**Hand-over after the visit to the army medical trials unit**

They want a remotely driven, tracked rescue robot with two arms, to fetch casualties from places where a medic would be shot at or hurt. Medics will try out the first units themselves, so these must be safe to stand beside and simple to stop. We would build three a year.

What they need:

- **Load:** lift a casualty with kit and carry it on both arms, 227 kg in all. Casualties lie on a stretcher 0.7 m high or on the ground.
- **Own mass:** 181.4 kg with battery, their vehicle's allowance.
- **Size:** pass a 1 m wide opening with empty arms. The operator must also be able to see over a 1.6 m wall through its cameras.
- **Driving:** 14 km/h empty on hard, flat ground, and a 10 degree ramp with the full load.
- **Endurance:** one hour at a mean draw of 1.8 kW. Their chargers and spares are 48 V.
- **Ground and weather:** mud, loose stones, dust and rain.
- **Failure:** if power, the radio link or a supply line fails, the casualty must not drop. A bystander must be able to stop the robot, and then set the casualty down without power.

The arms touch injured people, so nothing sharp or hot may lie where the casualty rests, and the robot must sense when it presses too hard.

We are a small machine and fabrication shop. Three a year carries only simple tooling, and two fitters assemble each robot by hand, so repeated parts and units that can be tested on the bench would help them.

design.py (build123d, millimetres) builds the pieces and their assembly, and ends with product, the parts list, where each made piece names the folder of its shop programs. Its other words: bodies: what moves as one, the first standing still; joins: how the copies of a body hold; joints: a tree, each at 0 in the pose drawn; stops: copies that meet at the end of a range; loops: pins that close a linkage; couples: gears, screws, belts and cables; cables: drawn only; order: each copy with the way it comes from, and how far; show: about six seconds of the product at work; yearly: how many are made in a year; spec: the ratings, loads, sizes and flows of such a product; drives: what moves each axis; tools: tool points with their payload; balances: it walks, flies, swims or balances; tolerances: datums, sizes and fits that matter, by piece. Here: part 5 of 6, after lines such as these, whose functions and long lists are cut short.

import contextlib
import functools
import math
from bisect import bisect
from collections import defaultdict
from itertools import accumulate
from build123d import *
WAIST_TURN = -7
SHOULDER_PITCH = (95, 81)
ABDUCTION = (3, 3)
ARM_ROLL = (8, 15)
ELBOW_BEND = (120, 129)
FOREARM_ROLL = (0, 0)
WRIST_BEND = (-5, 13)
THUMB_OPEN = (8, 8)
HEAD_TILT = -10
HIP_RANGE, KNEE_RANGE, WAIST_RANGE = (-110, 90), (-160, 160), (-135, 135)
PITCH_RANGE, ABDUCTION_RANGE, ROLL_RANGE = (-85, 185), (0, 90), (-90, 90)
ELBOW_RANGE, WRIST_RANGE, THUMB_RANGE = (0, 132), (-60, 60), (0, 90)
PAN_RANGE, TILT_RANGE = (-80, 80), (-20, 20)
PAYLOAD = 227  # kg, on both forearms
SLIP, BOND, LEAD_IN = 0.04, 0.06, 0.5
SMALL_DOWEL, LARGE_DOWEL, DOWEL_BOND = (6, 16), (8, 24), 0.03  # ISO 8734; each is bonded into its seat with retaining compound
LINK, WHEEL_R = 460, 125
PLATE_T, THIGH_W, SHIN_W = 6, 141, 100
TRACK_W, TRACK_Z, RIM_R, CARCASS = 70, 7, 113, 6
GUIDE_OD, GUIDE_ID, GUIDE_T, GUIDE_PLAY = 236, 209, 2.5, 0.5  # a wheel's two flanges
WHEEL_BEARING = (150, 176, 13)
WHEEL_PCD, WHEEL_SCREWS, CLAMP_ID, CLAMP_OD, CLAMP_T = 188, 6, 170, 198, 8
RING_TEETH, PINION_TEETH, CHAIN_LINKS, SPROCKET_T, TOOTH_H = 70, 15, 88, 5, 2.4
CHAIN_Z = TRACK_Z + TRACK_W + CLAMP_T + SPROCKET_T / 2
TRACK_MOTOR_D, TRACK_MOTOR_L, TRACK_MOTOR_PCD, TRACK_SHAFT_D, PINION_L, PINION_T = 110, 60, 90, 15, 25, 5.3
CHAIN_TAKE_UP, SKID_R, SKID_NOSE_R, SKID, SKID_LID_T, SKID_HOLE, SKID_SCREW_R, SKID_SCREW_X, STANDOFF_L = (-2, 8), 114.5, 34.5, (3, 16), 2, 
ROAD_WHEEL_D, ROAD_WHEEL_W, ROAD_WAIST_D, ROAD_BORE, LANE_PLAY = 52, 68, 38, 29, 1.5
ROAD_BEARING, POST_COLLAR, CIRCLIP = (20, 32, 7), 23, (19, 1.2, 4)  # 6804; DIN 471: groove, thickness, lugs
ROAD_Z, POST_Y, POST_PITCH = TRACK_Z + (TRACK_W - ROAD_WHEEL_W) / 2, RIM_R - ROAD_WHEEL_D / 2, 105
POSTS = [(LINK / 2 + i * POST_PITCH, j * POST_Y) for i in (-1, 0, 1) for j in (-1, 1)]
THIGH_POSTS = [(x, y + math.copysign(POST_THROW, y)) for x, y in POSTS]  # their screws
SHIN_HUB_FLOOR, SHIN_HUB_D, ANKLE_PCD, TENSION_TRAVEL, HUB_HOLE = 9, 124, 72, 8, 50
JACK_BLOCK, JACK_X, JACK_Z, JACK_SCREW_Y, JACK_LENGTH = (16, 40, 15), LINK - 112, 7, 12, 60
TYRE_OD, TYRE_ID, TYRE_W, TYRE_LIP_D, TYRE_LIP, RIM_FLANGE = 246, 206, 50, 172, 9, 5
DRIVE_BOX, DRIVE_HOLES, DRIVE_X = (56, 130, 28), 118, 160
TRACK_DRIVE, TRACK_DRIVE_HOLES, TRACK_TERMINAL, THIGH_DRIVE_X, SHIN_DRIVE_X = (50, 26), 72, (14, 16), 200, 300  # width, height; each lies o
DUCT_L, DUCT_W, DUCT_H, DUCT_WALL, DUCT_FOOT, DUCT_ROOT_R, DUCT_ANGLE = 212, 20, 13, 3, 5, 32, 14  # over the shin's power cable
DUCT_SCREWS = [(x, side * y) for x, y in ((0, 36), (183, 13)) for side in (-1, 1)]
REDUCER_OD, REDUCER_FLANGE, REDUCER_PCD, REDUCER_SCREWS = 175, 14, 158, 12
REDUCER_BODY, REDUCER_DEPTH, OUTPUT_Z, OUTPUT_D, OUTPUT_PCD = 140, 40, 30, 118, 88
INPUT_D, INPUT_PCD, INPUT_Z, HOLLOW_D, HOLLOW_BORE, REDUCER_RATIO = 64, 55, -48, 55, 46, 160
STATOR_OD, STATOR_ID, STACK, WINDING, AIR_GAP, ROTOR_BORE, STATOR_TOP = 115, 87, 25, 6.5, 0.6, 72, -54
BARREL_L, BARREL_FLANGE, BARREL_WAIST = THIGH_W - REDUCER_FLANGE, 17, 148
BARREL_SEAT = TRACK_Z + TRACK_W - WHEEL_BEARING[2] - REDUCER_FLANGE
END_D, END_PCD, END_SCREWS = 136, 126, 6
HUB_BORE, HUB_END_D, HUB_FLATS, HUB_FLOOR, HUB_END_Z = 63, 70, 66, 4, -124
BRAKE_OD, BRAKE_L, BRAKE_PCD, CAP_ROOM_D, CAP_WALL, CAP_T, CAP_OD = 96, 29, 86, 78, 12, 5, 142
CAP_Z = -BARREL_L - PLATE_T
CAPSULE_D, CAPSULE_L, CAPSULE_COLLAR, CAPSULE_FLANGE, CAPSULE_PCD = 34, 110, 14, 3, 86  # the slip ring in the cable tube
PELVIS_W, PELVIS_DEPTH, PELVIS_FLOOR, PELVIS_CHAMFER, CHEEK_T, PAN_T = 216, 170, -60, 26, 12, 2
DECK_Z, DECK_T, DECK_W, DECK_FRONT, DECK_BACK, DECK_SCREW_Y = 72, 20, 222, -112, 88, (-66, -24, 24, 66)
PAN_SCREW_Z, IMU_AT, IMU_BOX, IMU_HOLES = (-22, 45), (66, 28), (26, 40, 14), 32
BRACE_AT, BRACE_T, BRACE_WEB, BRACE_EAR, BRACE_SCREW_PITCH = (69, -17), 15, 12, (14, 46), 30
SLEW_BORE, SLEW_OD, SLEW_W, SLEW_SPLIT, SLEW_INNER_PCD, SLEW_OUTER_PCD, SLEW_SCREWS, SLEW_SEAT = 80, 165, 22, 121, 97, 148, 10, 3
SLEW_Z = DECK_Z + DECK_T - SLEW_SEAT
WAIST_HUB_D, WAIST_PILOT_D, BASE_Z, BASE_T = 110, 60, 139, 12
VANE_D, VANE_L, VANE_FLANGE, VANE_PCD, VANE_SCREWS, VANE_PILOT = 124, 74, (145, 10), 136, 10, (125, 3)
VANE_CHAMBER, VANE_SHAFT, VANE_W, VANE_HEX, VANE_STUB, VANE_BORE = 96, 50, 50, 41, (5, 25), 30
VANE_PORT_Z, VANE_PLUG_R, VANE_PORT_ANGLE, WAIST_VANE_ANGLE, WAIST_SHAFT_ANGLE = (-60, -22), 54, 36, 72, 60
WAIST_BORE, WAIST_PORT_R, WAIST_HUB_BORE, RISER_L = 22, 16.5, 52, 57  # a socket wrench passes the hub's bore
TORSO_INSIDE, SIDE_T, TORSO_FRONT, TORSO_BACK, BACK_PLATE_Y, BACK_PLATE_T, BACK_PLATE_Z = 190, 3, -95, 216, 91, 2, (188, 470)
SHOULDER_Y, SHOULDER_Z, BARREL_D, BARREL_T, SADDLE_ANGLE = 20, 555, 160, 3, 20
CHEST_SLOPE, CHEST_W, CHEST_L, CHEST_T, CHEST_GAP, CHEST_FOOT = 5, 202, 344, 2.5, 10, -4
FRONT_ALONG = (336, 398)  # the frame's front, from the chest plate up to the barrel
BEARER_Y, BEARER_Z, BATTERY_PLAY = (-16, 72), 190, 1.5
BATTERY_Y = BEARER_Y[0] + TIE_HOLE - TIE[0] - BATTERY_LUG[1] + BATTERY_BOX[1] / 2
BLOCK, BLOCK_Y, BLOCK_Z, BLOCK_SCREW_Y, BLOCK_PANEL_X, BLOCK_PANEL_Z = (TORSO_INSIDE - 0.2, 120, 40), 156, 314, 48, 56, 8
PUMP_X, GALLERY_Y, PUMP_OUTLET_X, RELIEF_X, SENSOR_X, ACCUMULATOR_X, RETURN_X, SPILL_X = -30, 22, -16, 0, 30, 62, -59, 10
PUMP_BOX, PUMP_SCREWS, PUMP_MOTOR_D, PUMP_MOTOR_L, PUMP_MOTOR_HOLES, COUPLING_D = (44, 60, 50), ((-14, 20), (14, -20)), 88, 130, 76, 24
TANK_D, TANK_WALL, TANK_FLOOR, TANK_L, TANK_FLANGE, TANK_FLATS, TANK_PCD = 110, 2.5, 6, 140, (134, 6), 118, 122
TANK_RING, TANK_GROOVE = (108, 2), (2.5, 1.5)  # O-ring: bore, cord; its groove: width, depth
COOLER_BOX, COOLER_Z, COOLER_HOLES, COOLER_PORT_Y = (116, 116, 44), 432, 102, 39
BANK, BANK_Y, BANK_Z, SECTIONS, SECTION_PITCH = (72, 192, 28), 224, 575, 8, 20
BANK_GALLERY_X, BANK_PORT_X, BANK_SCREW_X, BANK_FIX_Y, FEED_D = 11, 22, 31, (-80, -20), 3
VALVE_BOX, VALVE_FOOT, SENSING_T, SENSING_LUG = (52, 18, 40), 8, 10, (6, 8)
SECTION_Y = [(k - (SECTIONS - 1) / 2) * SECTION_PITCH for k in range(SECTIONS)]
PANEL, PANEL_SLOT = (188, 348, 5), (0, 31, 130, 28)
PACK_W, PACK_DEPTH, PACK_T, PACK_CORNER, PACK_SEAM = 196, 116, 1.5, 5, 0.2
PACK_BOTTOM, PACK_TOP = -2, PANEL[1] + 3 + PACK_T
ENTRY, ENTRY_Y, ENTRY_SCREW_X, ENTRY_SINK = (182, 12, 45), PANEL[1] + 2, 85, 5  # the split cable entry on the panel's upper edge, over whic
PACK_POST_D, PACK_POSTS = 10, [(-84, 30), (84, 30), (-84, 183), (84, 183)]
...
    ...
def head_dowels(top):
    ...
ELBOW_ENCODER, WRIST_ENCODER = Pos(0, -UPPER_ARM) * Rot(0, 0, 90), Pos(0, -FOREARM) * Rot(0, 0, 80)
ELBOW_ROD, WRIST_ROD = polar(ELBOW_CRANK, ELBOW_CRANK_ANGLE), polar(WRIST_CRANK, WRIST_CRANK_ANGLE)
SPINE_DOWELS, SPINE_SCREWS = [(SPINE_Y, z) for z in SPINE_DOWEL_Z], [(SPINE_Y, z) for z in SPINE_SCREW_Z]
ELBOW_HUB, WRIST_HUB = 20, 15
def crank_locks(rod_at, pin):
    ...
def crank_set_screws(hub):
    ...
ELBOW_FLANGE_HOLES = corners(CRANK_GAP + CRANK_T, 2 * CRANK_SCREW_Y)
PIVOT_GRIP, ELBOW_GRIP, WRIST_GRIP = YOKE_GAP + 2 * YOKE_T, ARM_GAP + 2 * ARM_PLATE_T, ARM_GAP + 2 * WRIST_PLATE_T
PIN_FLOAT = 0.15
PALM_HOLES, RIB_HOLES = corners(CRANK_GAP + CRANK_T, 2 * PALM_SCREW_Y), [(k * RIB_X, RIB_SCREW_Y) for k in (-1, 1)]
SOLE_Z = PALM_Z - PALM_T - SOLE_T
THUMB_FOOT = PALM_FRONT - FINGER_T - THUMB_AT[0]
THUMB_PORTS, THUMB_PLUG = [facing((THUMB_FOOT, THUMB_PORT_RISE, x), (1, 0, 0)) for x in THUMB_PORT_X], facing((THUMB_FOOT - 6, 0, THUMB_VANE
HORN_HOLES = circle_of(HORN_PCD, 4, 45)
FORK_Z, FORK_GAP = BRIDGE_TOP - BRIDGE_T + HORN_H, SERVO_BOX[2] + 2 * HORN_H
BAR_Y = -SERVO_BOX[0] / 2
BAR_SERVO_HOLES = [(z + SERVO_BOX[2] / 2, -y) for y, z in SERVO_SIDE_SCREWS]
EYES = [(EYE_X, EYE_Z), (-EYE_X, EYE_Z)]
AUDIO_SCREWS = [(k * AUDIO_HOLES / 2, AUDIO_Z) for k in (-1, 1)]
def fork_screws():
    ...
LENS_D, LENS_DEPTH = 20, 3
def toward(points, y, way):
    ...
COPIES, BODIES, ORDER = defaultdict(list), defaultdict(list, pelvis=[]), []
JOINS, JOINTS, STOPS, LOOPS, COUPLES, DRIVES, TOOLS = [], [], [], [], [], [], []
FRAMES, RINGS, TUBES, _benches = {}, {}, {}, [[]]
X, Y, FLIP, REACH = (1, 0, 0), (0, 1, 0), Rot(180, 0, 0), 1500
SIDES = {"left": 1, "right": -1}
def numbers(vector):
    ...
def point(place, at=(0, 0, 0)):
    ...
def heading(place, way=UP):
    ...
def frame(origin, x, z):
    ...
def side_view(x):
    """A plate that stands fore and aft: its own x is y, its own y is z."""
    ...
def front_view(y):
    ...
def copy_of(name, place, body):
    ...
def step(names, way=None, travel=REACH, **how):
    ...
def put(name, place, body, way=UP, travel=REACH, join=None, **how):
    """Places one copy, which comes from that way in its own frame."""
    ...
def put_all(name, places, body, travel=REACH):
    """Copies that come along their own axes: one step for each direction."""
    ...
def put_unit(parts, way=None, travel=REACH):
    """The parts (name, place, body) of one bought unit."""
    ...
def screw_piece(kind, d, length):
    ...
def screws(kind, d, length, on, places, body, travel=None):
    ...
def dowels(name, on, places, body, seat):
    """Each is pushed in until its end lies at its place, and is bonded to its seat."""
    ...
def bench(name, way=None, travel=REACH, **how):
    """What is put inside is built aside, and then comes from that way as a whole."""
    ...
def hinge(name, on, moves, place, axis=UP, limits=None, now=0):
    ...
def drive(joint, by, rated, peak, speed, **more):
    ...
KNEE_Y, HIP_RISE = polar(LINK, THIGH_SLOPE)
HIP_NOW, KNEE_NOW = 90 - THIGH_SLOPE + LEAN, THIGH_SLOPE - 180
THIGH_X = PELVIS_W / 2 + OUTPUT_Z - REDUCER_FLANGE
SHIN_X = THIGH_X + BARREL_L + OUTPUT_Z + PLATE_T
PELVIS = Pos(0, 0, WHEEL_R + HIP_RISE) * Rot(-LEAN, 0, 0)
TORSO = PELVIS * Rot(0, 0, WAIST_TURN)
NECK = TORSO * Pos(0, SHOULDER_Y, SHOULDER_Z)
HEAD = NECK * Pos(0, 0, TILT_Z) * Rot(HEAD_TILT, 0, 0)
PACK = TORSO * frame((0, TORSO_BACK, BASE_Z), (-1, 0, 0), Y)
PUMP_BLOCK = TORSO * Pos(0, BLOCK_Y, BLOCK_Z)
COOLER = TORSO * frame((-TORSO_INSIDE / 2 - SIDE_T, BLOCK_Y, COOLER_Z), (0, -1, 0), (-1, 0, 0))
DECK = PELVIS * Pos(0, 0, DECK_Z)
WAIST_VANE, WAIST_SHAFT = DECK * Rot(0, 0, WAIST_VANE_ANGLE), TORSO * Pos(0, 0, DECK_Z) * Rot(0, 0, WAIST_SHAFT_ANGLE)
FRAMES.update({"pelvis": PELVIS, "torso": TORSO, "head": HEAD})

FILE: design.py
for k, (hand, s) in enumerate(SIDES.items()):
    at = {}
    at["thigh"] = frame((s * THIGH_X, 0, WHEEL_R + HIP_RISE), (0, KNEE_Y, -HIP_RISE), (s, 0, 0))
    at["shin"] = frame((s * SHIN_X, KNEE_Y, WHEEL_R), (0, -1, 0), (s, 0, 0))
    at["thigh drive"], at["shin drive"] = at["thigh"] * frame((THIGH_DRIVE_X, 0, THIGH_W), Y, DOWN), at["shin"] * Pos(SHIN_DRIVE_X, 0)
    at["duct"] = at["shin"] * Pos(0, 0, SHIN_W + PLATE_T) * Rot(0, 0, -s * DUCT_ANGLE)
    at["hip drive"] = at["thigh"] * Pos(0, 0, REDUCER_FLANGE) * Rot(0, 180, 0)
    at["knee drive"] = at["thigh"] * Pos(LINK, 0, BARREL_L)
    at["bank"] = TORSO * Pos(s * (TORSO_INSIDE - BANK[0]) / 2, BANK_Y, BANK_Z)
    at["barrel"] = NECK * frame((0, 0, 0), UP, (s, 0, 0))
    at["cartridge"] = at["barrel"] * Rot(0, 0, -s * VANE_PORT_ANGLE)
    at["vane"] = at["cartridge"] * Pos(0, 0, CARTRIDGE_Z)
    at["shoulder"] = at["barrel"] * Rot(0, 0, -s * SHOULDER_PITCH[k])
    at["pivot"] = at["shoulder"] * Pos(PIVOT[0], 0, PIVOT[1])
    at["sleeve"] = at["pivot"] * Rot(0, ABDUCTION[k], 0) * frame((-PIVOT[0], 0, ARM_Z - PIVOT[1]), UP, X)
    at["roll"] = at["sleeve"] * Rot(0, 0, 90 - 90 * s)
    at["upper arm"] = at["roll"] * Rot(0, 0, ARM_ROLL[k])
    at["elbow"] = at["upper arm"] * Pos(0, 0, -UPPER_ARM) * Rot(-ELBOW_BEND[k], 0, 0)
    at["forearm"] = at["elbow"] * Rot(0, 0, FOREARM_ROLL[k])
    at["hand"] = at["forearm"] * Pos(0, 0, -FOREARM) * Rot(-WRIST_BEND[k], 0, 0)
    at["thumb vane"] = at["hand"] * frame((0, *THUMB_AT), Y, X)
    FRAMES.update({f"{hand} {name}": place for name, place in at.items()})


# ---- Legs ----

def fit_wheel(name, place, carrier, ring):
    """A wheel on the bench, with its bearing clamped in by a ring, alone or under the ring sprocket, or by the tyre's rim."""
    wheel = put("Track wheel", place * Pos(0, 0, TRACK_Z), name)
    face, seat = place * Pos(0, 0, TRACK_Z + TRACK_W), place * Pos(0, 0, TRACK_Z + TRACK_W - WHEEL_BEARING[2])
    outer, _ = put_unit([("Wheel bearing outer ring", seat, name), ("Wheel bearing inner ring", seat, carrier)], heading(place))
    JOINS.append([outer, wheel, "glue"])  # retaining compound
    if ring == "tyre":
        rim = put("Tyre rim", face, name)
        screws("Button", 5, 14, face, spots(WHEEL_HOLES, RIM_FLANGE), name)
        put("Hip tyre", face * Pos(0, 0, RIM_FLANGE), name, join=(rim, "glue"))
        return wheel, None
    put("Clamp ring", face, name)
    if ring == "plain":
        screws("Button", 5, 20, face, spots(WHEEL_HOLES, CLAMP_T), name)
        return wheel, None
    sprocket = put("Ring sprocket", face * Pos(0, 0, CLAMP_T), name)
    screws("Button", 5, 25, face, spots(WHEEL_HOLES, CLAMP_T + SPROCKET_T), name)
    return wheel, sprocket


def fit_joint_drive(name, place, output_place, thigh, output, wheel_name, wheel_place, ring):
    """The hip's or the knee's drive on the bench, with the wheel that runs on its barrel."""
    rotor, below = f"{name} rotor", heading(place, DOWN)
    housing, flange, shaft = put_unit([("Reducer housing", place, thigh), ("Reducer output", output_place, output), ("Reducer input shaft", place, rotor)])
    hub = put("Rotor hub", place, rotor, DOWN)
    screws("Cap", 4, 10, place, spots(INPUT_HOLES, INPUT_Z - HUB_FLOOR, DOWN), rotor)
    magnets = put("Motor rotor", place * Pos(0, 0, STATOR_TOP), rotor, DOWN, join=(hub, "glue"))
    tube = TUBES[name] = put("Cable tube", output_place, output, join=(flange, "glue"))
    put("Motor encoder ring", place * Pos(0, 0, HUB_END_Z - 1), rotor, DOWN, join=(hub, "glue"))
    put("Joint encoder ring", output_place * Pos(0, 0, HUB_END_Z - 1), output, DOWN, join=(tube, "glue"))
    with bench(f"{name} barrel", below):
        barrel = put("Joint barrel", place, thigh)
        stator, _ = put_unit([(part, place * Pos(0, 0, STATOR_TOP), thigh) for part in ("Motor stack", "Motor windings")], below)
        JOINS.append([stator, barrel, "glue"])
        with bench(wheel_name, below):
            wheel = fit_wheel(wheel_name, wheel_place, thigh, ring)
        put("Wheel nut", place * Pos(0, 0, -BARREL_SEAT - WHEEL_BEARING[2]) * FLIP, thigh)
    hinge(rotor, thigh, rotor, place, (0, 0, SIDES[name.split()[0]]))
    COUPLES.append({"follows": rotor, "drive": name, "ratio": -REDUCER_RATIO, "between": [shaft, housing if output == "pelvis" else flange], "unit": True})
    drive(name, [stator, magnets], 382, 841, 45, brake=True)
    return wheel


def fit_joint_cap(name, place, thigh, output):
    floor = place * Pos(0, 0, CAP_Z)
    with bench(f"{name} cap", heading(place, DOWN)):
        cap = put("Joint cap", floor, thigh)
        put("Encoder reader", floor, thigh)
        screws("Sunk", 3, 10, floor, spots(READER_HOLES, -CAP_T, DOWN), thigh)
        put_unit([("Brake body", floor * Pos(0, 0, CAP_WALL), thigh), ("Brake disc", floor * Pos(0, 0, CAP_WALL), f"{name} rotor")], heading(place))
        screws("Cap", 3, 35, floor, spots(BRAKE_HOLES, CAP_WALL + BRAKE_L), thigh)
        put("Cap seal", floor, thigh, DOWN, join=(cap, "press"))
        for seal, at in zip(("Motor lead seal", "Lead seal", "Lead seal"), [*LEAD_HOLES, READER_LEAD]):
            put(seal, floor * facing((*at, -CAP_T), DOWN), thigh, join=(cap, "press"))
    screws("Sunk", 5, 20, floor, spots(end_holes(), -CAP_T, DOWN), thigh)
    face = floor * Pos(0, 0, -CAP_T)
    _, rotor = put_unit([("Joint slip ring", face, thigh), ("Joint slip ring rotor", face, output)], heading(place, DOWN))
    JOINS.append([rotor, TUBES[name], "press"])
    screws("Button", 3, 8, face, spots(pair(CAPSULE_PCD), -CAPSULE_FLANGE, DOWN), thigh)


ROAD_WHEELS = defaultdict(list)


def fit_road_wheels(link, seats, posts):
    """Each turns on two bearings between its post's collar and a circlip."""
    names, lower = [f"{link} road wheel {k + 1}" for k in range(len(seats))], [seat * Pos(0, 0, ROAD_Z) for seat in seats]

    def bearings(z):
        for name, seat in zip(names, lower):
            put_unit([("Road bearing outer ring", seat * Pos(0, 0, z), name), ("Road bearing inner ring", seat * Pos(0, 0, z), link)], heading(seat), THIGH_W)

    bearings(0)
    wheels = [copy_of("Road wheel", seat, name) for name, seat in zip(names, lower)]
    step(wheels, heading(FRAMES[link]), THIGH_W)
    bearings(ROAD_WHEEL_W - ROAD_BEARING[2])
    JOINS.extend([clip, post, "snap"] for clip, post in zip(put_all("Circlip", [seat * Pos(0, 0, CLIP_Z) for seat in seats], link, THIGH_W), posts))
    ROAD_WHEELS[link] += zip(names, wheels, lower)


def fit_track_drive(link):
    put("Track drive", FRAMES[f"{link} drive"], link)
    screws("Cap", 4, 10, FRAMES[f"{link} drive"], spots(pair(TRACK_DRIVE_HOLES), 4), link)


def fit_track_frame(link, post, holes, knee):
    """Posts, road wheels and the track's motor, on the inner plate; knee is the frame of the driven wheel."""
    place, motor_place = FRAMES[link], knee * Pos(CHAIN_CENTRES, 0, 0)
    seats = [place * Pos(x, y) * Rot(0, 0, 180 * (y < 0)) for x, y in POSTS]
    posts = put_all(post, seats, link)
    screws("Button", 6, 16, place, spots(holes, -PLATE_T, DOWN), link)
    fit_road_wheels(link, seats, posts)
    shaft_place, turning = motor_place * Rot(0, 0, PINION_PHASE), f"{link} motor"
    pinion_place = shaft_place * Pos(0, 0, CHAIN_Z + PINION_T / 2) * FLIP
    with bench(turning, heading(place)):
        motor = put_unit([("Track motor", motor_place, link), ("Track motor shaft", shaft_place, turning)])
        pinion = put("Motor sprocket", pinion_place, turning, DOWN)
        screws("Set", 5, 8, pinion_place, [facing((0, TRACK_SHAFT_D / 2 + 8, PINION_L / 2), Y)], turning)
    screws("Button", 6, 16, motor_place, spots(motor_holes(0), -PLATE_T, DOWN), link)
    hinge(turning, link, turning, motor_place, (0, 0, SIDES[link.split()[0]]))
    drive(f"{link} track", motor, 70, 250, 2250, brake=True)
    return pinion


def slide_track_on(link):
    """From the inboard side, along the teeth of the first wheel."""
    place = FRAMES[link] * Pos(0, 0, TRACK_Z + TRACK_W / 2)
    with bench(f"{link} belt", heading(place, DOWN)):
        cord = put("Track cord", place, link)
        return put("Track", place, link, join=(cord, "overmould"))


def fit_guide_rings(link, knee, far_end):
    for wheel, place in ((f"{link} wheel", knee), (f"{link} idler", far_end)):
        ring = place * Pos(0, 0, TRACK_Z - GUIDE_PLAY - GUIDE_T)
        put("Guide ring", ring, wheel, DOWN)
        screws("Button", 3, 8, ring, spots(GUIDE_HOLES, 0, DOWN), wheel)


def fit_chain_guard(link, top):
    """top: the driven wheel's frame, at the height of the guard's outer face."""
    lid = top * Pos(0, 0, -SKID_LID_T)
    with bench(f"{link} chain guard", heading(top, DOWN)):
        cover = put("Chain cover", lid, link)
        put("Chain skid", lid, link, DOWN, join=(cover, "weld"))
    screws("Button", 4, 8, lid, spots(SKID_HOLES, 0, DOWN), link)


def fit_chain(link, knee, far_end, driven, idler, pinion, track):
    axis = (0, 0, SIDES[link.split()[0]])
    chain = put("Chain", knee * Pos(0, 0, CHAIN_Z), link, in_place="threaded")
    hinge(f"{link} track", link, f"{link} wheel", knee, axis)
    hinge(f"{link} idler", link, f"{link} idler", far_end, axis)
    COUPLES.append({"follows": f"{link} motor", "drive": f"{link} track", "between": [pinion, driven[1]], "belt": chain})
    COUPLES.append({"follows": f"{link} idler", "drive": f"{link} track", "between": [idler[0], driven[0]], "belt": track})
    for name, wheel, seat in ROAD_WHEELS[link]:
        hinge(name, link, name, seat, axis)
        COUPLES.append({"follows": name, "drive": f"{link} track", "between": [wheel, driven[0]], "belt": track})


def fit_shin_hub(name, place, shin, ring):
    put("Shin hub", place, shin)
    with bench(name, heading(place)):
        wheel = fit_wheel(name, place, shin, ring)
    put("Wheel nut", place * Pos(0, 0, TRACK_Z + TRACK_W), shin)
    return wheel


def fit_leg(hand, s):
    thigh, shin, hip, knee = (f"{hand} {part}" for part in ("thigh", "shin", "hip", "knee"))
    upper, lower, hip_drive, knee_drive = FRAMES[thigh], FRAMES[shin], FRAMES[f"{hip} drive"], FRAMES[f"{knee} drive"]
    outboard, driven_place, ankle = heading(upper), upper * Pos(LINK, 0) * Rot(0, 0, 180), lower * Pos(LINK, 0)
    hip_output = PELVIS * frame((s * (PELVIS_W / 2 + OUTPUT_Z), 0, 0), Y, (-s, 0, 0))
    hinge(hip, "pelvis", thigh, upper, (0, 0, s), HIP_RANGE, HIP_NOW)
    hinge(knee, thigh, shin, lower, (0, 0, s), KNEE_RANGE, KNEE_NOW)

    inboard = heading(upper, DOWN)
    with bench(f"{hip} drive"):
        idler = fit_joint_drive(hip, hip_drive, hip_output, thigh, "pelvis", f"{thigh} idler", upper, "tyre")
    track = slide_track_on(thigh)
    with bench(f"{knee} drive", outboard):
        driven = fit_joint_drive(knee, knee_drive, lower * Pos(0, 0, -PLATE_T - OUTPUT_Z), thigh, shin, f"{thigh} wheel", driven_place, "sprocket")
    fit_guide_rings(thigh, driven_place, upper)
    with bench(f"{thigh} frame", inboard):
        put("Thigh inner plate", upper * Pos(0, 0, -PLATE_T), thigh)
        put("Servo drive", upper * Pos(DRIVE_X, 0), thigh)
        screws("Cap", 4, 10, upper, spots(pair(DRIVE_HOLES, (DRIVE_X, 0)), 4), thigh)
        pinion = fit_track_frame(thigh, "Thigh post", THIGH_POSTS, driven_place)
    screws("Cap", 6, 30, hip_drive, spots(flange_holes(), REDUCER_FLANGE + PLATE_T), thigh)
    fit_joint_cap(knee, knee_drive, thigh, shin)
    fit_chain(thigh, driven_place, upper, driven, idler, pinion, track)
    with bench(f"{thigh} outer plate", outboard):
        put("Thigh outer plate", upper * Pos(0, 0, THIGH_W), thigh)
        put_all("Guard standoff", [driven_place * at for at in spots(SKID_HOLES, THIGH_W, DOWN)], thigh)
        screws("Button", 4, 12, driven_place, spots(SKID_HOLES, THIGH_W + PLATE_T), thigh)
        fit_track_drive(thigh)
        fit_chain_guard(thigh, driven_place * Pos(0, 0, THIGH_W - STANDOFF_L))
    screws("Cap", 6, 30, knee_drive, spots(flange_holes(), REDUCER_FLANGE + PLATE_T), thigh)
    screws("Button", 6, 16, upper, spots(THIGH_POSTS, THIGH_W + PLATE_T), thigh)
    fit_joint_cap(hip, hip_drive, thigh, "pelvis")

    with bench(shin, outboard):
        driven = fit_shin_hub(f"{shin} wheel", lower, shin, "sprocket")
        track = slide_track_on(shin)
        with bench(f"{hand} ankle", outboard):
            idler = fit_shin_hub(f"{shin} idler", ankle, shin, "plain")
        fit_guide_rings(shin, lower, ankle)
        with bench(f"{shin} frame", inboard):
            put("Shin inner plate", lower * Pos(0, 0, -PLATE_T), shin)
            fit_track_drive(shin)
            pinion = fit_track_frame(shin, "Shin post", POSTS, lower)
        screws("Button", 6, 16, ankle, spots(ANKLE_HOLES, -PLATE_T, DOWN), shin)
    screws("Cap", 6, 25, lower, spots(OUTPUT_HOLES, SHIN_HUB_FLOOR), shin)
    fit_chain(shin, lower, ankle, driven, idler, pinion, track)
    face = lower * Pos(0, 0, SHIN_W)
    with bench(f"{shin} outer plate", outboard):
        put("Shin outer plate", face, shin)
        fit_chain_guard(shin, face)
        put("Jack block", face * Pos(JACK_X, 0), shin, DOWN)
        screws("Button", 5, 16, face, spots(pair(2 * JACK_SCREW_Y, (JACK_X, 0)), PLATE_T), shin)
        put("Jack nut", face * facing((JACK_X - JACK_BLOCK[0] / 2, 0, -JACK_Z), (-1, 0, 0)), shin, travel=20)
        screws("Hexagon", 6, JACK_LENGTH, face, [facing((LINK - END_D / 2 - JACK_LENGTH, 0, -JACK_Z), (-1, 0, 0))], shin)
    screws("Button", 6, 16, face, spots(POSTS, PLATE_T), shin)
    screws("Button", 5, 16, face, spots(end_holes() + end_holes(LINK), PLATE_T), shin)
    put("Cable duct", FRAMES[f"{hand} duct"], shin)
    screws("Cap", 4, 10, FRAMES[f"{hand} duct"], spots(DUCT_SCREWS, DUCT_FOOT), shin, 30)

    put("Pelvis cheek", PELVIS * side_view(s * (PELVIS_W - CHEEK_T) / 2 - CHEEK_T / 2), "pelvis", (0, 0, -s))
    screws("Cap", 6, 20, hip_output, spots(OUTPUT_HOLES, OUTPUT_Z + CHEEK_T), "pelvis")
    if hand == "left":
        put("Inertial unit", IMU, "pelvis")
        screws("Cap", 4, 10, IMU, spots(pair(IMU_HOLES), 3), "pelvis")


IMU = PELVIS * side_view(PELVIS_W / 2 - CHEEK_T) * Pos(IMU_AT) * FLIP
WAIST_ELBOWS = [WAIST_SHAFT * Pos(port.position) * Pos(0, 0, RISER_L) * Rot(0, 0, angle - WAIST_SHAFT_ANGLE) for port, angle in zip(WAIST_PORTS, (70, 10))]  # above the torso's base


def fit_lower_body():
    slew = Pos(0, 0, SLEW_Z)
    put("Pelvis deck", DECK, "pelvis")
    vane = put_unit([("Waist actuator", WAIST_VANE, "pelvis"), ("Waist actuator shaft", WAIST_SHAFT, "torso")], heading(PELVIS, DOWN))
    screws("Cap", 6, 25, WAIST_VANE, spots(VANE_HOLES, -VANE_FLANGE[1], DOWN), "pelvis")
    under = Pos(0, 0, -VANE_L)
    put_unit([("Waist slip ring", WAIST_VANE * under, "pelvis"), ("Waist slip ring rotor", WAIST_SHAFT * under, "torso")], heading(PELVIS, DOWN))
    screws("Cap", 4, 10, WAIST_VANE * under, spots(PANCAKE_HOLES, -4, DOWN), "pelvis")
    put_unit([("Waist bearing outer ring", PELVIS * slew, "pelvis"), ("Waist bearing inner ring", TORSO * slew, "torso")], heading(PELVIS))
    screws("Cap", 5, 30, PELVIS * slew, spots(SLEW_OUTER_HOLES, SLEW_W - 5.4), "pelvis")
    for hand, s in SIDES.items():
        with bench(f"{hand} leg", [s, 0, 0]):
            fit_leg(hand, s)
        screws("Cap", 8, 35, DECK, spots([hole for hole in DECK_HOLES if s * hole[0] > 0], DECK_T), "pelvis")
    for side in (1, -1):
        brace = PELVIS * front_view(side * BRACE_AT[0] + BRACE_T / 2) * Pos(0, BRACE_AT[1])
        put("Pelvis brace", brace, "pelvis", (0, -1, 0), 100)
        screws("Cap", 8, 25, brace, brace_holes(BRACE_EAR[0], -1), "pelvis")
    put("Pelvis pan", PELVIS, "pelvis", DOWN)
    screws("Button", 4, 10, PELVIS, pan_screws(), "pelvis")
    put("Waist hub", TORSO, "torso")
    put("Torso base", TORSO * Pos(0, 0, BASE_Z), "torso")
    screws("Cap", 5, 50, TORSO, spots(SLEW_INNER_HOLES, BASE_Z + BASE_T), "torso")
    put_all("Port riser", [WAIST_SHAFT * port for port in WAIST_PORTS], "torso", 80)
    put_all("Hose elbow", WAIST_ELBOWS, "torso", 40)
    hinge("waist", "pelvis", "torso", WAIST_VANE, UP, WAIST_RANGE, WAIST_TURN)
    drive("waist", vane, 790, 880, 30)


# ---- Torso ----

def side_screws(holes, length=16, sides=(1, -1)):
    screws("Button", 6, length, TORSO, [facing((s * (TORSO_INSIDE / 2 + SIDE_T), y, z), (s, 0, 0)) for s in sides for y, z in SIDE_HOLES[holes]], "torso")


def weld_frame():
    """TIG fillet welds, in a jig."""
    back = put("Frame back", TORSO * front_view(BACK_PLATE_Y + BACK_PLATE_T) * Pos(0, sum(BACK_PLATE_Z) / 2), "torso")
    sides = [put("Frame side", TORSO * side_view(s * (TORSO_INSIDE + SIDE_T) / 2 - SIDE_T / 2), "torso", (0, 0, s), join=(back, "weld")) for s in SIDES.values()]
    barrel = put("Shoulder barrel", FRAMES["left barrel"], "torso")
    JOINS.extend([barrel, side, "weld"] for side in sides)
    for hand in SIDES:
        RINGS[hand] = put("Barrel ring", FRAMES[f"{hand} cartridge"] * Pos(0, 0, BARREL_END), "torso", join=(barrel, "weld"))
    put("Neck bridge", NECK, "torso", join=(barrel, "weld"))
    for s in SIDES.values():
        for name, x, arc in (("Neck foot", FOOT_X, FOOT_ARC), ("Barrel strip", STRIP_X, STRIP_ARC)):
            put(name, FRAMES["left barrel"] * Pos(0, 0, s * x) * Rot(0, 0, arc[0]), "torso", X, 100, join=(barrel, "weld"))
    front = put("Frame front", TORSO * CHEST * Pos(0, sum(FRONT_ALONG) / 2, -BACK_PLATE_T), "torso")
    JOINS.extend([front, side, "weld"] for side in sides)
    RINGS["barrel"] = barrel


BLOCK_RETURN, BLOCK_SPILL = (PUMP_BLOCK * frame(BLOCK_PORTS[name].position, DOWN, (way, 0, 0)) for name, way in (("back", -1), ("spill", 1)))
FILTER_TOP = PUMP_BLOCK * BLOCK_PORTS["filter"] * FILTER_OUTLET


def fit_power_unit():
    under, top = PUMP_BLOCK * Pos(PUMP_X, 0, 0), PUMP_BLOCK * Pos(PUMP_X, 0, BLOCK[2])
    put("Pump block", PUMP_BLOCK, "torso")
    put("Pump", under, "torso", DOWN)
    screws("Cap", 6, 60, under, spots(PUMP_SCREWS, -PUMP_BOX[2], DOWN), "torso")
    put("Relief valve", PUMP_BLOCK * BLOCK_PORTS["relief"], "torso")
    with bench("reservoir", heading(under, DOWN)):
        tank = put("Reservoir", under, "torso")
        put("Level gauge", under * Pos(0, 0, TANK_FLOOR - TANK_L), "torso", (-1, 0, 0), 30, join=(tank, "glue"))
        put("Reservoir bellows", under * Pos(0, 0, TANK_FLOOR - TANK_L), "torso")
        put("Reservoir seal", under * Pos(0, 0, TANK_RING[1] / 2 - TANK_GROOVE[1]), "torso")
    screws("Cap", 5, 16, PUMP_BLOCK, spots(TANK_HOLES, -TANK_FLANGE[1], DOWN), "torso")
    put("Pump coupling", under * Pos(0, 0, BLOCK[2] / 2), "torso")
    put("Pump motor", top, "torso")
    screws("Cap", 6, 16, PUMP_BLOCK, spots(PUMP_MOTOR_SCREWS, BLOCK[2] + 8), "torso")
    for name, port in (("Accumulator", "accumulator"), ("Pressure sensor", "sensor"), ("Pressure filter", "filter")):
        put(name, PUMP_BLOCK * BLOCK_PORTS[port], "torso")
    put("Supply fitting", FILTER_TOP, "torso")


def gallery_port(hand, gallery, end):
    """The pressure (0) or return (1) gallery's port at the bank's front (-1) or rear (1); x points the way that its elbow does."""
    s = SIDES[hand]
    return FRAMES[f"{hand} bank"] * frame((s * (2 * gallery - 1) * BANK_GALLERY_X, end * BANK[1] / 2, BANK[2] / 2), DOWN if s > 0 else (s, 0, 0), (0, end, 0))


def work_ports(hand, section):
    return [FRAMES[f"{hand} bank"] * Pos(SIDES[hand] * k * BANK_PORT_X, SECTION_Y[section], BANK[2]) for k in (1, -1)]


def valve_seats(hand):
    """x points outboard. The right bank's last section is the dump valve's, which empties the accumulator and closes the arms' brakes whenever it has no current."""
    return [FRAMES[f"{hand} bank"] * Pos(0, y) * Rot(0, 0, 90 - 90 * SIDES[hand]) for y in SECTION_Y[:SECTIONS - (hand == "right")]]


DUMP_SEAT = FRAMES["right bank"] * Pos(0, SECTION_Y[-1])


def fit_knobs(hand):
    """They stand in a row on each side of the robot, behind the shoulder, and face outward."""
    knobs = [seat * Pos(0, 0, -SENSING_T) * KNOB_SEAT for seat in valve_seats(hand)]
    put_all("Lowering knob", knobs[:2], "torso", 40)
    put_all("Release knob", knobs[2:], "torso", 40)


def fit_bank(hand):
    bank, seats = FRAMES[f"{hand} bank"], valve_seats(hand)
    put("Valve manifold", bank, "torso")
    for name, z in (("Sensing plate", 0), ("Valve", -SENSING_T)):
        step([copy_of(name, seat * Pos(0, 0, z), "torso") for seat in seats], heading(bank, DOWN))
    screws("Cap", 4, 25, Pos(), [seat * hole for seat in seats for hole in spots(VALVE_SCREWS, -SENSING_T - VALVE_FOOT, DOWN)], "torso")
    put_all("Hose fitting", [port for section in range(len(seats)) for port in work_ports(hand, section)], "torso")
    if hand == "right":
        put("Dump valve", DUMP_SEAT, "torso", DOWN)
        screws("Cap", 4, 16, DUMP_SEAT, spots(VALVE_SCREWS, -VALVE_FOOT, DOWN), "torso")
        put_all("Hose fork", work_ports(hand, SECTIONS - 1), "torso")
    for gallery in (0, 1):
        put("Supply fitting", gallery_port(hand, gallery, 1), "torso")
        put("Supply elbow" if gallery == (hand == "right") else "Manifold plug", gallery_port(hand, gallery, -1), "torso")


def fit_electronics():
    face = PACK * Pos(0, 0, PANEL[2])
    panel = put("Electronics panel", PACK, "torso")
    put("Panel guard", face * Pos(PANEL_SLOT[:2]), "torso", join=(panel, "glue"))
    for name, units in UNIT_SCREWS.items():
        put_all(name, [face * Pos((Vector(a) + Vector(b)) / 2) for a, b in units], "torso")
        screws("Cap", 4, 8, face, spots([hole for holes in units for hole in holes], 4), "torso")
    put("Servo drive", face * Pos(PUMP_DRIVE_AT) * Rot(0, 0, 90), "torso")
    screws("Cap", 4, 8, face, spots(PUMP_DRIVE_SCREWS, 4), "torso")
    for name, size, at in BOARDS:
        put_all("Board spacer", [face * Pos(hole) for hole in board_holes(size, at)], "torso")
        put(name, face * Pos(*at, BOARD_SPACER), "torso")
        screws("Cap", 3, 12, face, spots(board_holes(size, at), BOARD_SPACER + BOARD_T), "torso")
    for name in ("Entry base", "Entry comb", "Entry cap"):
        put(name, face, "torso")
    screws("Cap", 4, 45, face, spots(ENTRY_SCREWS, ENTRY[2] - ENTRY_SINK), "torso")
    put_all("Backpack post", [face * Pos(at) for at in PACK_POSTS], "torso")
    screws("Sunk", 5, 12, PACK, spots(PACK_POSTS, 0, DOWN), "torso")


PACK_LID, AERIAL_SEAT = PACK * Pos(0, 0, PACK_DEPTH), PACK * facing((0, PACK_TOP, AERIAL_Z), Y)


def fit_backpack_cover():
    inside = Pos(0, 0, -PACK_T)
    put("Backpack cover", PACK, "torso")
    put("Fan", PACK_LID * Pos(FAN_AT) * inside, "torso", DOWN)
    screws("Button", 4, 10, PACK_LID, spots(corners(FAN_HOLES, FAN_HOLES, FAN_AT)), "torso")
    for name, nut, seat in (("Stop button", "Stop button ring", PACK_LID * Pos(STOP_AT)), ("Key switch", "Key switch nut", PACK_LID * Pos(KEY_AT)),
                            ("Charge socket", "Charge socket nut", PACK_LID * Pos(CHARGE_AT)), ("Reset button", "Reset button nut", PACK_LID * Pos(RESET_AT)), ("Aerial", "Aerial nut", AERIAL_SEAT)):
        put(name, seat, "torso")
        put(nut, seat * inside, "torso", DOWN, 60)


BATTERY = TORSO * Pos(0, BATTERY_Y, BEARER_Z)

def fit_torso():
    rear = heading(TORSO, Y)
    with bench("frame", heading(TORSO)):
        weld_frame()
        put("Oil cooler", COOLER, "torso")
        screws("Button", 5, 10, COOLER, spots(corners(COOLER_HOLES, COOLER_HOLES), -SIDE_T, DOWN), "torso")
        put_all("Supply fitting", [COOLER * port for port in COOLER_PORTS], "torso", 40)
        put_all("Torso tie", [TORSO * place for place in BEARER_PLACES], "torso")
        side_screws("bearers")
    with bench("power unit", rear):
        fit_power_unit()
    side_screws("block")
    side_screws("base")
    put("Pressure gauge", PUMP_BLOCK * BLOCK_PORTS["gauge"], "torso")
    put("Filler plug", PUMP_BLOCK * BLOCK_PORTS["vent"], "torso")
    put("Supply elbow", BLOCK_RETURN, "torso")
    put("Tank relief valve", BLOCK_SPILL, "torso")
    with bench("electronics", rear):
        fit_electronics()
    screws("Button", 5, 12, PACK, spots(PANEL_HOLES, PANEL[2]), "torso")
    with bench("backpack cover", rear):
        fit_backpack_cover()
    screws("Button", 5, 10, PACK_LID, spots(PACK_POSTS), "torso")


def close_chest():
    put_all("Torso tie", [TORSO * place for place in TIE_PLACES], "torso")
    side_screws("ties")
    put("Battery", BATTERY, "torso", (0, -1, 0), 500)
    screws("Button", 5, 12, BATTERY, BATTERY_SCREWS, "torso")
    chest = TORSO * CHEST * Pos(0, 0, CHEST_GAP)
    put("Chest plate", chest, "torso")
    screws("Button", 5, 10, chest, spots(CHEST_HOLES, CHEST_T), "torso")


# ---- Arms ----

def ram_frames(base, eye):
    """The barrel's and the rod's frame, from the frames of their pins; x lies along the pins."""
    barrel = frame(base.position, Plane(base).x_dir, eye.position - base.position)
    return barrel, barrel * Pos(0, 0, (eye.position - base.position).length)


RAMS = {}
for hand in SIDES:
    crossed, turned_round = Rot(0, 0, 90), Rot(0, 0, 180)
    link = lambda name: FRAMES[f"{hand} {name}"]
    RAMS[f"{hand} abduction"] = ram_frames(link("shoulder") * Pos(ABDUCTION_BASE[0], 0, ABDUCTION_BASE[1]) * crossed, link("sleeve") * Pos(SLEEVE_CRANK[0], 0, SLEEVE_CRANK[1]))
    RAMS[f"{hand} elbow"] = ram_frames(link("upper arm") * Pos(0, *ELBOW_BASE) * turned_round, link("elbow") * Pos(0, *ELBOW_ROD))
    RAMS[f"{hand} wrist"] = ram_frames(link("forearm") * Pos(0, *WRIST_BASE) * turned_round, link("hand") * Pos(0, *WRIST_ROD))


def fit_guarded_ports(ports, body):
    """An actuator that holds up the load has a burst valve between each port and its hose."""
    put_all("Burst valve", ports, body, 40)
    put_all("Hose fitting", [port * Pos(0, 0, BURST_L) for port in ports], body, 30)


def fit_ram(joint, name, size, on, moves, rating, way=None):
    """A cylinder swings on its base pin, its rod slides in it, and the rod's pin closes the loop."""
    # Its torques are those on the shortest lever of the range: "peak" at 210 bar, "rated" at 190
    (base, eye), barrel, rod = RAMS[joint], f"{joint} cylinder", f"{joint} rod"
    parts = put_unit([(name, base, barrel), (f"{name} rod", eye, rod)], way)
    shut = size["closed"] - (eye.position - base.position).length
    hinge(barrel, on, barrel, base, X)
    JOINTS.append({"name": rod, "type": "slide", "on": barrel, "moves": rod, "at": point(eye), "axis": heading(base), "range": [shut, shut + size["stroke"]]})
    STOPS.extend({"joint": rod, "at": end, "between": parts} for end in JOINTS[-1]["range"])
    LOOPS.append({"between": [rod, moves], "at": point(eye), "axis": heading(eye, X)})
    drive(joint, parts, *rating)


def fit_ram_ports(joint, size):
    fit_guarded_ports([RAMS[joint][0] * port for port in cylinder_ports(size)], f"{joint} cylinder")


def fit_rod_pin(d, place, body, locks, reach):
    """locks: the mouths of its set screws' holes, which lie reach from the pin's axis."""
    put("Large rod pin" if d == LARGE_PIN else "Small rod pin", place * side_view(0) * Pos(0, 0, ROD_PIN_L / 2), body, travel=2 * ROD_PIN_L)
    screws("Set", 4, LOCK_SCREW_L, Pos(), [lock * Pos(0, 0, d / 2 - ROD_PIN_GROOVE[1] + LOCK_SCREW_L - reach) for lock in locks], body, reach)


def fit_pin(name, d, grip, place, body):
    """A headed pin through a fork whose middle is place, and its clip."""
    head = place * Pos(0, 0, grip / 2 + PIN_FLOAT)
    pin = put(name, head, body, travel=grip + 20)
    put("Small clip" if d == SMALL_PIN else "Large clip", head * Pos(0, 0, -grip - 2 * PIN_FLOAT - E_CLIP[d][2]), body, (-1, 0, 0), 30, join=(pin, "snap"))
    return pin, head


def fit_axle(name, d, grip, place, fork, link):
    """A joint's pin turns with the link, and carries the magnet that the encoder on the fork reads."""
    pin, head = fit_pin(name, d, grip, place, link)
    put("Encoder magnet", head * Pos(0, 0, PIN_HEAD), link, travel=20, join=(pin, "glue"))
    put("Pin encoder", place * Pos(0, 0, grip / 2), fork, travel=30)
    screws("Cap", 3, 8, place, spots(encoder_holes(Pos()), grip / 2 + 3), fork)


def fit_bushed_plate(name, bush, place, thickness, eye, s, body, way):
    """A plate of a fork, on side s, with its bush's flange inside."""
    with bench(f"{body} {name.lower()} {(3 - s) // 2}", way):
        plate = put(name, place, body)
        put(bush, place * facing((*eye, thickness * (s < 0)), (0, 0, -s)), body, join=(plate, "press"))


def fit_roll(name, housing, top, turning, fixed, body):
    """A spindle on two greased taper roller bearings, set by its nut and shut in by a felt ring, and the actuator that drives its hexagon."""
    lower, upper = Pos(0, 0, TAPER_BOTTOM), Pos(0, 0, TAPER_TOP) * FLIP
    for seat in (lower, upper):
        put_unit([("Taper bearing cup", top * seat, fixed), ("Taper bearing cone", turning * seat, body)], heading(top * seat, DOWN))
    put("Felt ring", top * Pos(0, 0, -HOUSING_L) * FLIP, fixed, join=(housing, "glue"))
    put("Spindle ring", turning * Pos(0, 0, SPINDLE_FLANGE_Z), body, DOWN)
    spindle = put("Roll spindle", turning, body, DOWN)
    put("Spindle nut", turning * Pos(0, 0, TAPER_TOP), body)
    return spindle, put_unit([(name, top, fixed), (f"{name} shaft", turning, body)], heading(top))


def fit_crank(name, place, foot_z, screw_y, body, seat):
    dowels("Small dowel", place, spots(pair(2 * screw_y), foot_z + CRANK_DOWEL_DEPTH), body, seat)
    put(name, place * side_view(0), body, Y)


def lock_crank(place, hub, d, body):
    screws("Set", 4, 6, place * side_view(0), [hole * Pos(0, 0, (d - SLIP) / 2 + 6 - hub) for hole in crank_set_screws(hub)], body, hub)


AXLES = {}
for hand, s in SIDES.items():
    outer = FLIP if s < 0 else Pos()
    AXLES[f"{hand} abduction"] = FRAMES[f"{hand} shoulder"] * front_view(0) * YOKE_ENCODER * outer
    AXLES[f"{hand} elbow"] = FRAMES[f"{hand} upper arm"] * side_view(0) * ELBOW_ENCODER * outer
    AXLES[f"{hand} wrist"] = FRAMES[f"{hand} forearm"] * side_view(0) * WRIST_ENCODER * outer


def fit_shoulder(hand, s, k):
    body, barrel, vane = f"{hand} shoulder", FRAMES[f"{hand} cartridge"], FRAMES[f"{hand} vane"]
    drum, outboard, inboard = FRAMES[body], heading(barrel), heading(barrel, DOWN)
    dowels("Small dowel", barrel, spots(CARTRIDGE_DOWELS, DRUM_OUTER_SEAT), "torso", RINGS[hand])
    with bench(f"{body} unit", outboard):
        cone = put("Shoulder drum", drum, body)
        with bench(f"{body} anchor", outboard):
            put("Cylinder anchor", drum * Pos(0, 0, DRUM_FLOOR), body)
            fit_ram(f"{hand} abduction", "Shoulder cylinder", ABDUCTION_CYLINDER, body, f"{hand} sleeve", (750, 830, 30), outboard)
            fit_rod_pin(LARGE_PIN, RAMS[f"{hand} abduction"][0], body, [drum * Pos(0, 0, DRUM_FLOOR) * lock for lock in ANCHOR_LOCKS], ANCHOR_PIN_Z)
        screws("Cap", 8, 25, drum, spots(ANCHOR_SCREWS, CARTRIDGE_Z + VANE_STUB[0] + ANCHOR_SINK, DOWN), body)
        for side in (1, -1):
            fit_bushed_plate("Yoke cheek", "Pivot bush", drum * front_view(YOKE_T / 2 - side * (YOKE_GAP + YOKE_T) / 2), YOKE_T, PIVOT, side, body, outboard)
        screws("Cap", 8, 20, drum, spots(YOKE_HOLES, CONE_BASE + YOKE_SINK, DOWN), body)
        dowels("Large dowel", drum, yoke_dowels(YOKE_GAP / 2 + LARGE_DOWEL[1]), body, cone)
        bearing = lambda z: put_unit([("Drum bearing outer ring", barrel * Pos(0, 0, z), "torso"), ("Drum bearing inner ring", drum * Pos(0, 0, z), body)], inboard)
        bearing(HOLD_END)
        put_all("Drum key", [drum * seat for seat in DRUM_KEYS], body, 20)
        put_unit([("Shoulder brake", barrel, "torso"), ("Shoulder brake hub", drum, body)], inboard)
        cartridge = put("Shoulder cartridge", barrel, "torso", DOWN)
        dowels("Small dowel", barrel, brake_dowels(DRUM_BEARING[1] + 2 * (SMALL_DOWEL[1] - HOLD_DOWEL_DEPTH)), "torso", cartridge)
        bearing(DRUM_INNER_SEAT)
        put("Drum nut", drum * Pos(0, 0, DRUM_INNER_SEAT) * FLIP, body)
        parts = put_unit([("Shoulder actuator", vane, "torso"), ("Shoulder actuator shaft", drum * Pos(0, 0, CARTRIDGE_Z), body)], inboard)
        screws("Cap", 6, 25, vane, spots(VANE_HOLES, -VANE_FLANGE[1], DOWN), "torso")
    for x, y in CARTRIDGE_HOLES:  # each comes in from the side, under the yoke's overhang
        screw = copy_of(screw_piece("Cap", 5, 16), barrel * Pos(x, y, DRUM_OUTER_SEAT), "torso")
        step([screw], path=[numbers(Vector(outboard) * 21), numbers(Vector(heading(barrel, (x, y, 0))) * 250)])
    fit_ram_ports(f"{hand} abduction", ABDUCTION_CYLINDER)
    put("Grommet", vane * VANE_SIDE_PLUG * Pos(0, 0, (BARREL_D - VANE_D) / 2), "torso", travel=20, join=(RINGS["barrel"], "snap"))
    put("Socket extension", vane * VANE_SIDE_PLUG * Pos(0, 0, PLUG_H), "torso", travel=40)
    fit_guarded_ports([vane * port for port in VANE_SIDE_PORTS], "torso")
    put("Hose fitting", barrel * HOLD_PORT, "torso", travel=40)
    hinge(body, "torso", body, barrel, (0, 0, -s), PITCH_RANGE, SHOULDER_PITCH[k])
    drive(body, parts, 790, 880, 30, brake=True)


def fit_hand(hand, k):
    body, thumb = f"{hand} hand", f"{hand} thumb"
    place, vane, base = FRAMES[body], FRAMES[f"{hand} thumb vane"], PALM_Z - PALM_T
    fit_crank("Wrist crank", place, PALM_Z, PALM_SCREW_Y, body, put("Palm", place * Pos(0, 0, base), body))
    screws("Cap", 6, 16, place, spots(PALM_HOLES, base + PALM_SINK, DOWN), body)
    for x, _ in RIB_HOLES:
        sole = place * Pos(x, 0, SOLE_Z)
        put("Finger sole", sole, body, DOWN)
        screws("Cap", 4, 10, sole, spots(SOLE_SCREWS, SOLE_SINK, DOWN), body)
        put("Finger rib", place * side_view(x - RIB_T / 2), body, (0, -1, 0))
    screws("Cap", 5, 30, place, spots(RIB_HOLES, PALM_Z), body)
    opened = place * Pos(0, *THUMB_AT) * Rot(-THUMB_OPEN[k], 0, 0)
    shaft, face = opened * side_view(0), place * front_view(PALM_FRONT - FINGER_T)
    put("Finger", face * Rot(0, 180, 0), body, DOWN)
    with bench(f"{body} finger", heading(face)):
        put("Finger", place * front_view(PALM_FRONT), body)
        parts = put_unit([("Thumb actuator", vane, body), ("Thumb actuator shaft", shaft, thumb)], heading(face))
        screws("Button", 4, 16, vane, [facing((THUMB_FOOT + FINGER_T, 0, z), X) for z in THUMB_FOOT_HOLES], body)
    screws("Button", 5, 16, face, spots([(side * x, base + PALM_T / 2) for side in (1, -1) for x in FINGER_SCREWS]), body)
    screws("Button", 4, 16, face, spots([(side * RIB_X, z) for side in (1, -1) for z in RIB_SCREW_Z]), body)
    put_all("Hose fitting", [vane * port for port in THUMB_PORTS], body)
    put("Thumb", opened * side_view(-THUMB_T / 2), thumb, DOWN)
    put("Thumb washer", shaft * Pos(0, 0, -THUMB_T / 2) * FLIP, thumb)
    screws("Button", 5, 10, shaft, spots([(0, 0)], -THUMB_T / 2 - THUMB_WASHER_T, DOWN), thumb)
    hinge(thumb, body, thumb, opened, (-1, 0, 0), THUMB_RANGE, THUMB_OPEN[k])
    drive(thumb, parts, 20, 25, 90)


def fit_forearm(hand, s, k):
    """From the elbow's crank to the fingertips."""
    elbow, forearm, wrist, palm = (f"{hand} {part}" for part in ("elbow", "forearm", "wrist", "hand"))
    fixed, turning, seat = FRAMES[elbow], FRAMES[forearm], Pos(0, 0, FOREARM_HOUSING_Z)
    housing = put("Forearm housing", fixed * seat, elbow)
    spindle, parts = fit_roll("Forearm roll actuator", housing, fixed * seat, turning * seat, elbow, forearm)
    with bench(f"{elbow} knuckle", heading(fixed)):
        fit_crank("Elbow crank", fixed, ELBOW_FLANGE_Z, CRANK_SCREW_Y, elbow, put("Elbow flange", fixed * Pos(0, 0, ELBOW_FLANGE_Z), elbow))
        screws("Cap", 8, 25, fixed, spots(ELBOW_FLANGE_HOLES, ELBOW_FLANGE_Z - ELBOW_FLANGE_T + ELBOW_SINK, DOWN), elbow)
    screws("Cap", 6, 100, fixed, spots(ROLL_HOLES, ELBOW_FLANGE_Z), elbow)
    put_all("Hose fitting", [fixed * seat * port for port in ROLL_SIDE_PORTS], elbow)
    for side in (1, -1):
        fit_bushed_plate("Wrist plate", "Wrist bush", turning * side_view(side * (ARM_GAP + WRIST_PLATE_T) / 2 - WRIST_PLATE_T / 2), WRIST_PLATE_T, (0, -FOREARM), side, forearm, heading(turning, (side, 0, 0)))
    dowels("Large dowel", turning * seat, across_the_arm(head_dowels(0), WRIST_GRIP), forearm, spindle)
    screws("Button", 8, 16, turning * seat, across_the_arm([(0, HEAD_SCREW_Z)], WRIST_GRIP), forearm)
    with bench(palm, heading(turning, (0, 1, -0.5))):
        fit_hand(hand, k)
        fit_ram(wrist, "Wrist cylinder", SMALL_CYLINDER, forearm, palm, (125, 138, 60), heading(RAMS[wrist][0], DOWN))
        fit_ram_ports(wrist, SMALL_CYLINDER)
        fit_rod_pin(SMALL_PIN, RAMS[wrist][1], palm, [FRAMES[palm] * side_view(0) * lock for lock in crank_locks(WRIST_ROD, SMALL_PIN)], SMALL_PIN - 1)
    fit_axle("Wrist pin", SMALL_PIN, WRIST_GRIP, AXLES[wrist], forearm, palm)
    lock_crank(FRAMES[palm], WRIST_HUB, SMALL_PIN, palm)
    fit_pin("Wrist pin", SMALL_PIN, WRIST_GRIP, turning * frame((0, *WRIST_BASE), (0, -1, 0), (s, 0, 0)), forearm)
    fit_ram(elbow, "Elbow cylinder", LARGE_CYLINDER, f"{hand} upper arm", elbow, (365, 405, 45), heading(RAMS[elbow][0], Y))
    fit_ram_ports(elbow, LARGE_CYLINDER)
    fit_rod_pin(LARGE_PIN, RAMS[elbow][1], elbow, [fixed * side_view(0) * lock for lock in crank_locks(ELBOW_ROD, LARGE_PIN)], LARGE_PIN - 1)
    hinge(f"{forearm} roll", elbow, forearm, fixed * seat, UP, ROLL_RANGE, FOREARM_ROLL[k])
    drive(f"{forearm} roll", parts, 150, 160, 60)
    hinge(wrist, forearm, palm, FRAMES[palm], (-1, 0, 0), WRIST_RANGE, WRIST_BEND[k])
    TOOLS.append({"on": housing, "at": point(fixed, (0, -ROLL_D / 2, FOREARM_HOUSING_Z - HOUSING_L)), "payload_kg": PAYLOAD / 2})


def fit_arm(hand, s, k):
    shoulder, sleeve, upper, elbow, abduction = (f"{hand} {part}" for part in ("shoulder", "sleeve", "upper arm", "elbow", "abduction"))
    fixed, turning, seat = FRAMES[f"{hand} roll"], FRAMES[upper], Pos(0, 0, SLEEVE_TOP)
    with bench(upper, heading(FRAMES[shoulder])):
        housing = put("Arm sleeve", FRAMES[sleeve], sleeve)
        dowels("Small dowel", fixed * seat, spots(SLEEVE_DOWELS, SMALL_DOWEL[1] - 9), sleeve, housing)
        spindle, parts = fit_roll("Arm roll actuator", housing, fixed * seat, turning * seat, sleeve, upper)
        screws("Cap", 6, 90, fixed * seat, spots(SLEEVE_HOLES, ARM_ROLL_L), sleeve)
        put("Hose fitting", fixed * seat * ROLL_BRAKE_PORT, sleeve, travel=30)
        fit_guarded_ports([fixed * seat * port for port in ROLL_END_PORTS], sleeve)
        screws("Button", 8, 12, FRAMES[sleeve], [plug * Pos(0, 0, -GREASE_SEAT[1]) for plug in GREASE_PORTS], sleeve)
        for side in (1, -1):
            fit_bushed_plate("Upper arm plate", "Elbow bush", turning * side_view(side * (ARM_GAP + ARM_PLATE_T) / 2 - ARM_PLATE_T / 2), ARM_PLATE_T, (0, -UPPER_ARM), side, upper, heading(turning, (side, 0, 0)))
        spine = put("Upper arm spine", turning, upper, (0, -1, 0))
        dowels("Large dowel", turning * seat, across_the_arm(head_dowels(0), ELBOW_GRIP), upper, spindle)
        dowels("Large dowel", turning, across_the_arm(SPINE_DOWELS, ELBOW_GRIP), upper, spine)
        screws("Button", 8, 20, turning * seat, across_the_arm([(0, HEAD_SCREW_Z)], ELBOW_GRIP), upper)
        screws("Button", 6, 20, turning, across_the_arm(SPINE_SCREWS, ELBOW_GRIP), upper)
    fit_pin("Sleeve pin", LARGE_PIN, EAR_W, FRAMES[sleeve] * frame((SLEEVE_CRANK[0], 0, SLEEVE_CRANK[1]), UP, (0, -s, 0)), sleeve)
    fit_axle("Pivot pin", LARGE_PIN, PIVOT_GRIP, AXLES[abduction], shoulder, sleeve)
    screws("Set", 4, 6, FRAMES[sleeve], [SLEEVE_SET_SCREW * Pos(0, 0, (LARGE_PIN - SLIP) / 2 + 6 - EAR_BOSS)], sleeve)
    with bench(f"{hand} forearm", heading(turning, DOWN)):
        fit_forearm(hand, s, k)
    fit_axle("Elbow axle", ELBOW_AXLE, ELBOW_GRIP, AXLES[elbow], upper, elbow)
    lock_crank(FRAMES[elbow], ELBOW_HUB, ELBOW_AXLE, elbow)
    fit_pin("Elbow pin", LARGE_PIN, ELBOW_GRIP, turning * frame((0, *ELBOW_BASE), (0, -1, 0), (s, 0, 0)), upper)
    hinge(abduction, shoulder, sleeve, FRAMES[f"{hand} pivot"], Y, ABDUCTION_RANGE, ABDUCTION[k])
    hinge(f"{hand} arm roll", sleeve, upper, fixed * seat, UP, ROLL_RANGE, ARM_ROLL[k])
    drive(f"{hand} arm roll", parts, 310, 345, 45, brake=True)
    hinge(elbow, upper, elbow, FRAMES[elbow], (-1, 0, 0), ELBOW_RANGE, ELBOW_BEND[k])


# ---- Neck and head ----

PAN_SEAT, TILT_SEAT = NECK * Pos(0, 0, BRIDGE_TOP - BRIDGE_T), HEAD * frame((SERVO_BOX[2] / 2, 0, 0), (0, -1, 0), X)
BAR_BACK = HEAD * front_view(BAR_Y)
BAR_FRONT = BAR_BACK * Pos(0, 0, BAR_T)


def fit_head():
    fork, forward = NECK * Pos(0, 0, FORK_Z), heading(HEAD, (0, -1, 0))
    pan = put_unit([("Pan servo", PAN_SEAT, "torso"), ("Pan servo horn", PAN_SEAT, "neck")], heading(NECK, Y))
    screws("Cap", 3, 8, PAN_SEAT, spots(SERVO_SCREWS, BRIDGE_T), "torso")
    put("Neck fork", fork, "neck")
    screws("Cap", 3, 10, fork, spots(HORN_HOLES, FORK_T), "neck")
    with bench("camera bar", heading(HEAD)):
        put("Camera bar", BAR_BACK, "head")
        for name, eye in zip(("Night camera", "Day camera"), EYES):
            put_unit([(name, BAR_FRONT * Pos(eye), "head"), (f"{name} lens", BAR_FRONT * Pos(*eye, CAMERA_L - 2 - LENS_DEPTH), "head")], forward)
            screws("Cap", 4, 10, BAR_BACK, spots(pair(CAMERA_HOLES, eye), 0, DOWN), "head")
        put("Audio unit", BAR_FRONT * Pos(0, AUDIO_Z), "head")
        screws("Cap", 3, 8, BAR_BACK, spots(AUDIO_SCREWS, 0, DOWN), "head")
        tilt = put_unit([("Tilt servo", TILT_SEAT, "head"), ("Tilt servo horn", TILT_SEAT * Rot(0, 0, -HEAD_TILT), "neck")], heading(HEAD, Y))
        screws("Cap", 3, 8, BAR_FRONT, spots(BAR_SERVO_HOLES), "head")
    screws("Cap", 3, 10, fork, fork_screws(), "neck")
    with bench("face", forward):
        face = put("Head face", HEAD, "head")
        JOINS.extend([insert, face, "glue"] for insert in put_all("Insert", [BAR_FRONT * place for place in spots(BAR_BOSSES, 0, DOWN)], "head"))
    screws("Cap", 4, 10, BAR_BACK, spots(BAR_BOSSES, 0, DOWN), "head")
    put("Head back", HEAD, "head", Y)
    screws("Cap", 4, 80, HEAD, toward(BAR_BACK_SCREWS, BACK_SCREW_Y, 1), "head", 130)
    hinge("neck pan", "torso", "neck", PAN_SEAT, UP, PAN_RANGE)
    hinge("neck tilt", "neck", "head", HEAD, X, TILT_RANGE, HEAD_TILT)
    drive("neck pan", pan, 2, 6, 120)
    drive("neck tilt", tilt, 2, 6, 120)


fit_lower_body()
fit_torso()
fit_head()
for k, (hand, s) in enumerate(SIDES.items()):
    with bench(f"{hand} bank", heading(TORSO, Y)):
        fit_bank(hand)
    side_screws("bank", 12, [s])
    fit_knobs(hand)
    fit_shoulder(hand, s, k)
    fit_arm(hand, s, k)
close_chest()
ORDER += _benches.pop()


# ======================================== Hoses and cables ========================================

CABLES = []


def on(body, place=None):
    """Gives the way points (body, where, heading) of one link, from sizes in its frame."""
    place = place or FRAMES[body]
    return lambda x, y, z, *way: (body, Vector(point(place, (x, y, z))), Vector(heading(place, way)) if way else None)


def out_of(body, place, height=0):
    return on(body, place)(0, 0, height, *UP)


def into(body, place, height=0):
    return on(body, place)(0, 0, height, *DOWN)


def smooth(points):
    """A point that has no heading takes the one halfway between its neighbours."""
    chords = [(b[1] - a[1]).normalized() for a, b in zip(points, points[1:])]
    return [(body, at, way or (before + after).normalized()) for (body, at, way), before, after in zip(points, chords[:1] + chords, chords + chords[-1:])]


def backward(points):
    return [(body, at, -way if way else None) for body, at, way in reversed(points)]


def cable(d, *points, finish="black rubber"):
    CABLES.append({"d": d, "finish": finish, "through": [[body, numbers(at), numbers(way)] for body, at, way in smooth(points)]})


def beside(spine, across, u, v):
    """The way of one member of a bundle, which lies u across and v above its spine."""
    points, last = [], spine[0][2]
    for body, at, way in spine:
        across = across - (last + way) * (across.dot(way) / (1 + last.dot(way)))
        points.append((body, at + across * u + way.cross(across) * v, way))
        last = way
    return points


def jumper(d, a, b, rise, finish="black rubber"):
    """A lead in the backpack that arches from one socket to another."""
    start, span = Vector(a[:2]), Vector(b[:2]) - Vector(a[:2])
    first, last = (rise - a[2]) / span.length, 1 - (rise - b[2]) / span.length
    top = [start + span * t for t in ((first, last) if last - first > 0.3 else (0.5,))]
    cable(d, pack(*a, *UP), *(pack(p.X, p.Y, rise, *span) for p in top), pack(*b, *DOWN), finish=finish)


torso, pelvis, pack = on("torso"), on("pelvis"), on("torso", PACK * Pos(0, 0, PANEL[2]))
BOARD_TOP = BOARD_SPACER + BOARD_T + PLUG_H


def socket(board, at):
    """The top of a plug on the left (0) or right (1) valve board, or on the stop board (2)."""
    x, y = BOARDS[board][2]
    return x + at[0], y + at[1], BOARD_TOP


def through_entry(x, z):
    """A lead's way through its hole in the backpack's cable entry."""
    return [pack(x, ENTRY_Y, z, *Y), pack(x, ENTRY_Y + ENTRY[1], z, *Y)]


UNDER_VALVES = BANK_Z - SENSING_T - VALVE_BOX[2] - 12


def under_the_valves(start, x, y):
    """From the entry, level under the banks, and up again at x, y."""
    span = Vector(x + start[0], y - TORSO_BACK - PANEL[2] - start[1])
    reach = min(12 / span.length, 0.5)
    level = [torso(x - span.X * t, y - span.Y * t, UNDER_VALVES, *span) for t in sorted({1 - reach, reach}, reverse=True)]
    return [*through_entry(*start), *level * (span.length > 20), torso(x, y, UNDER_VALVES + 12, *UP)]
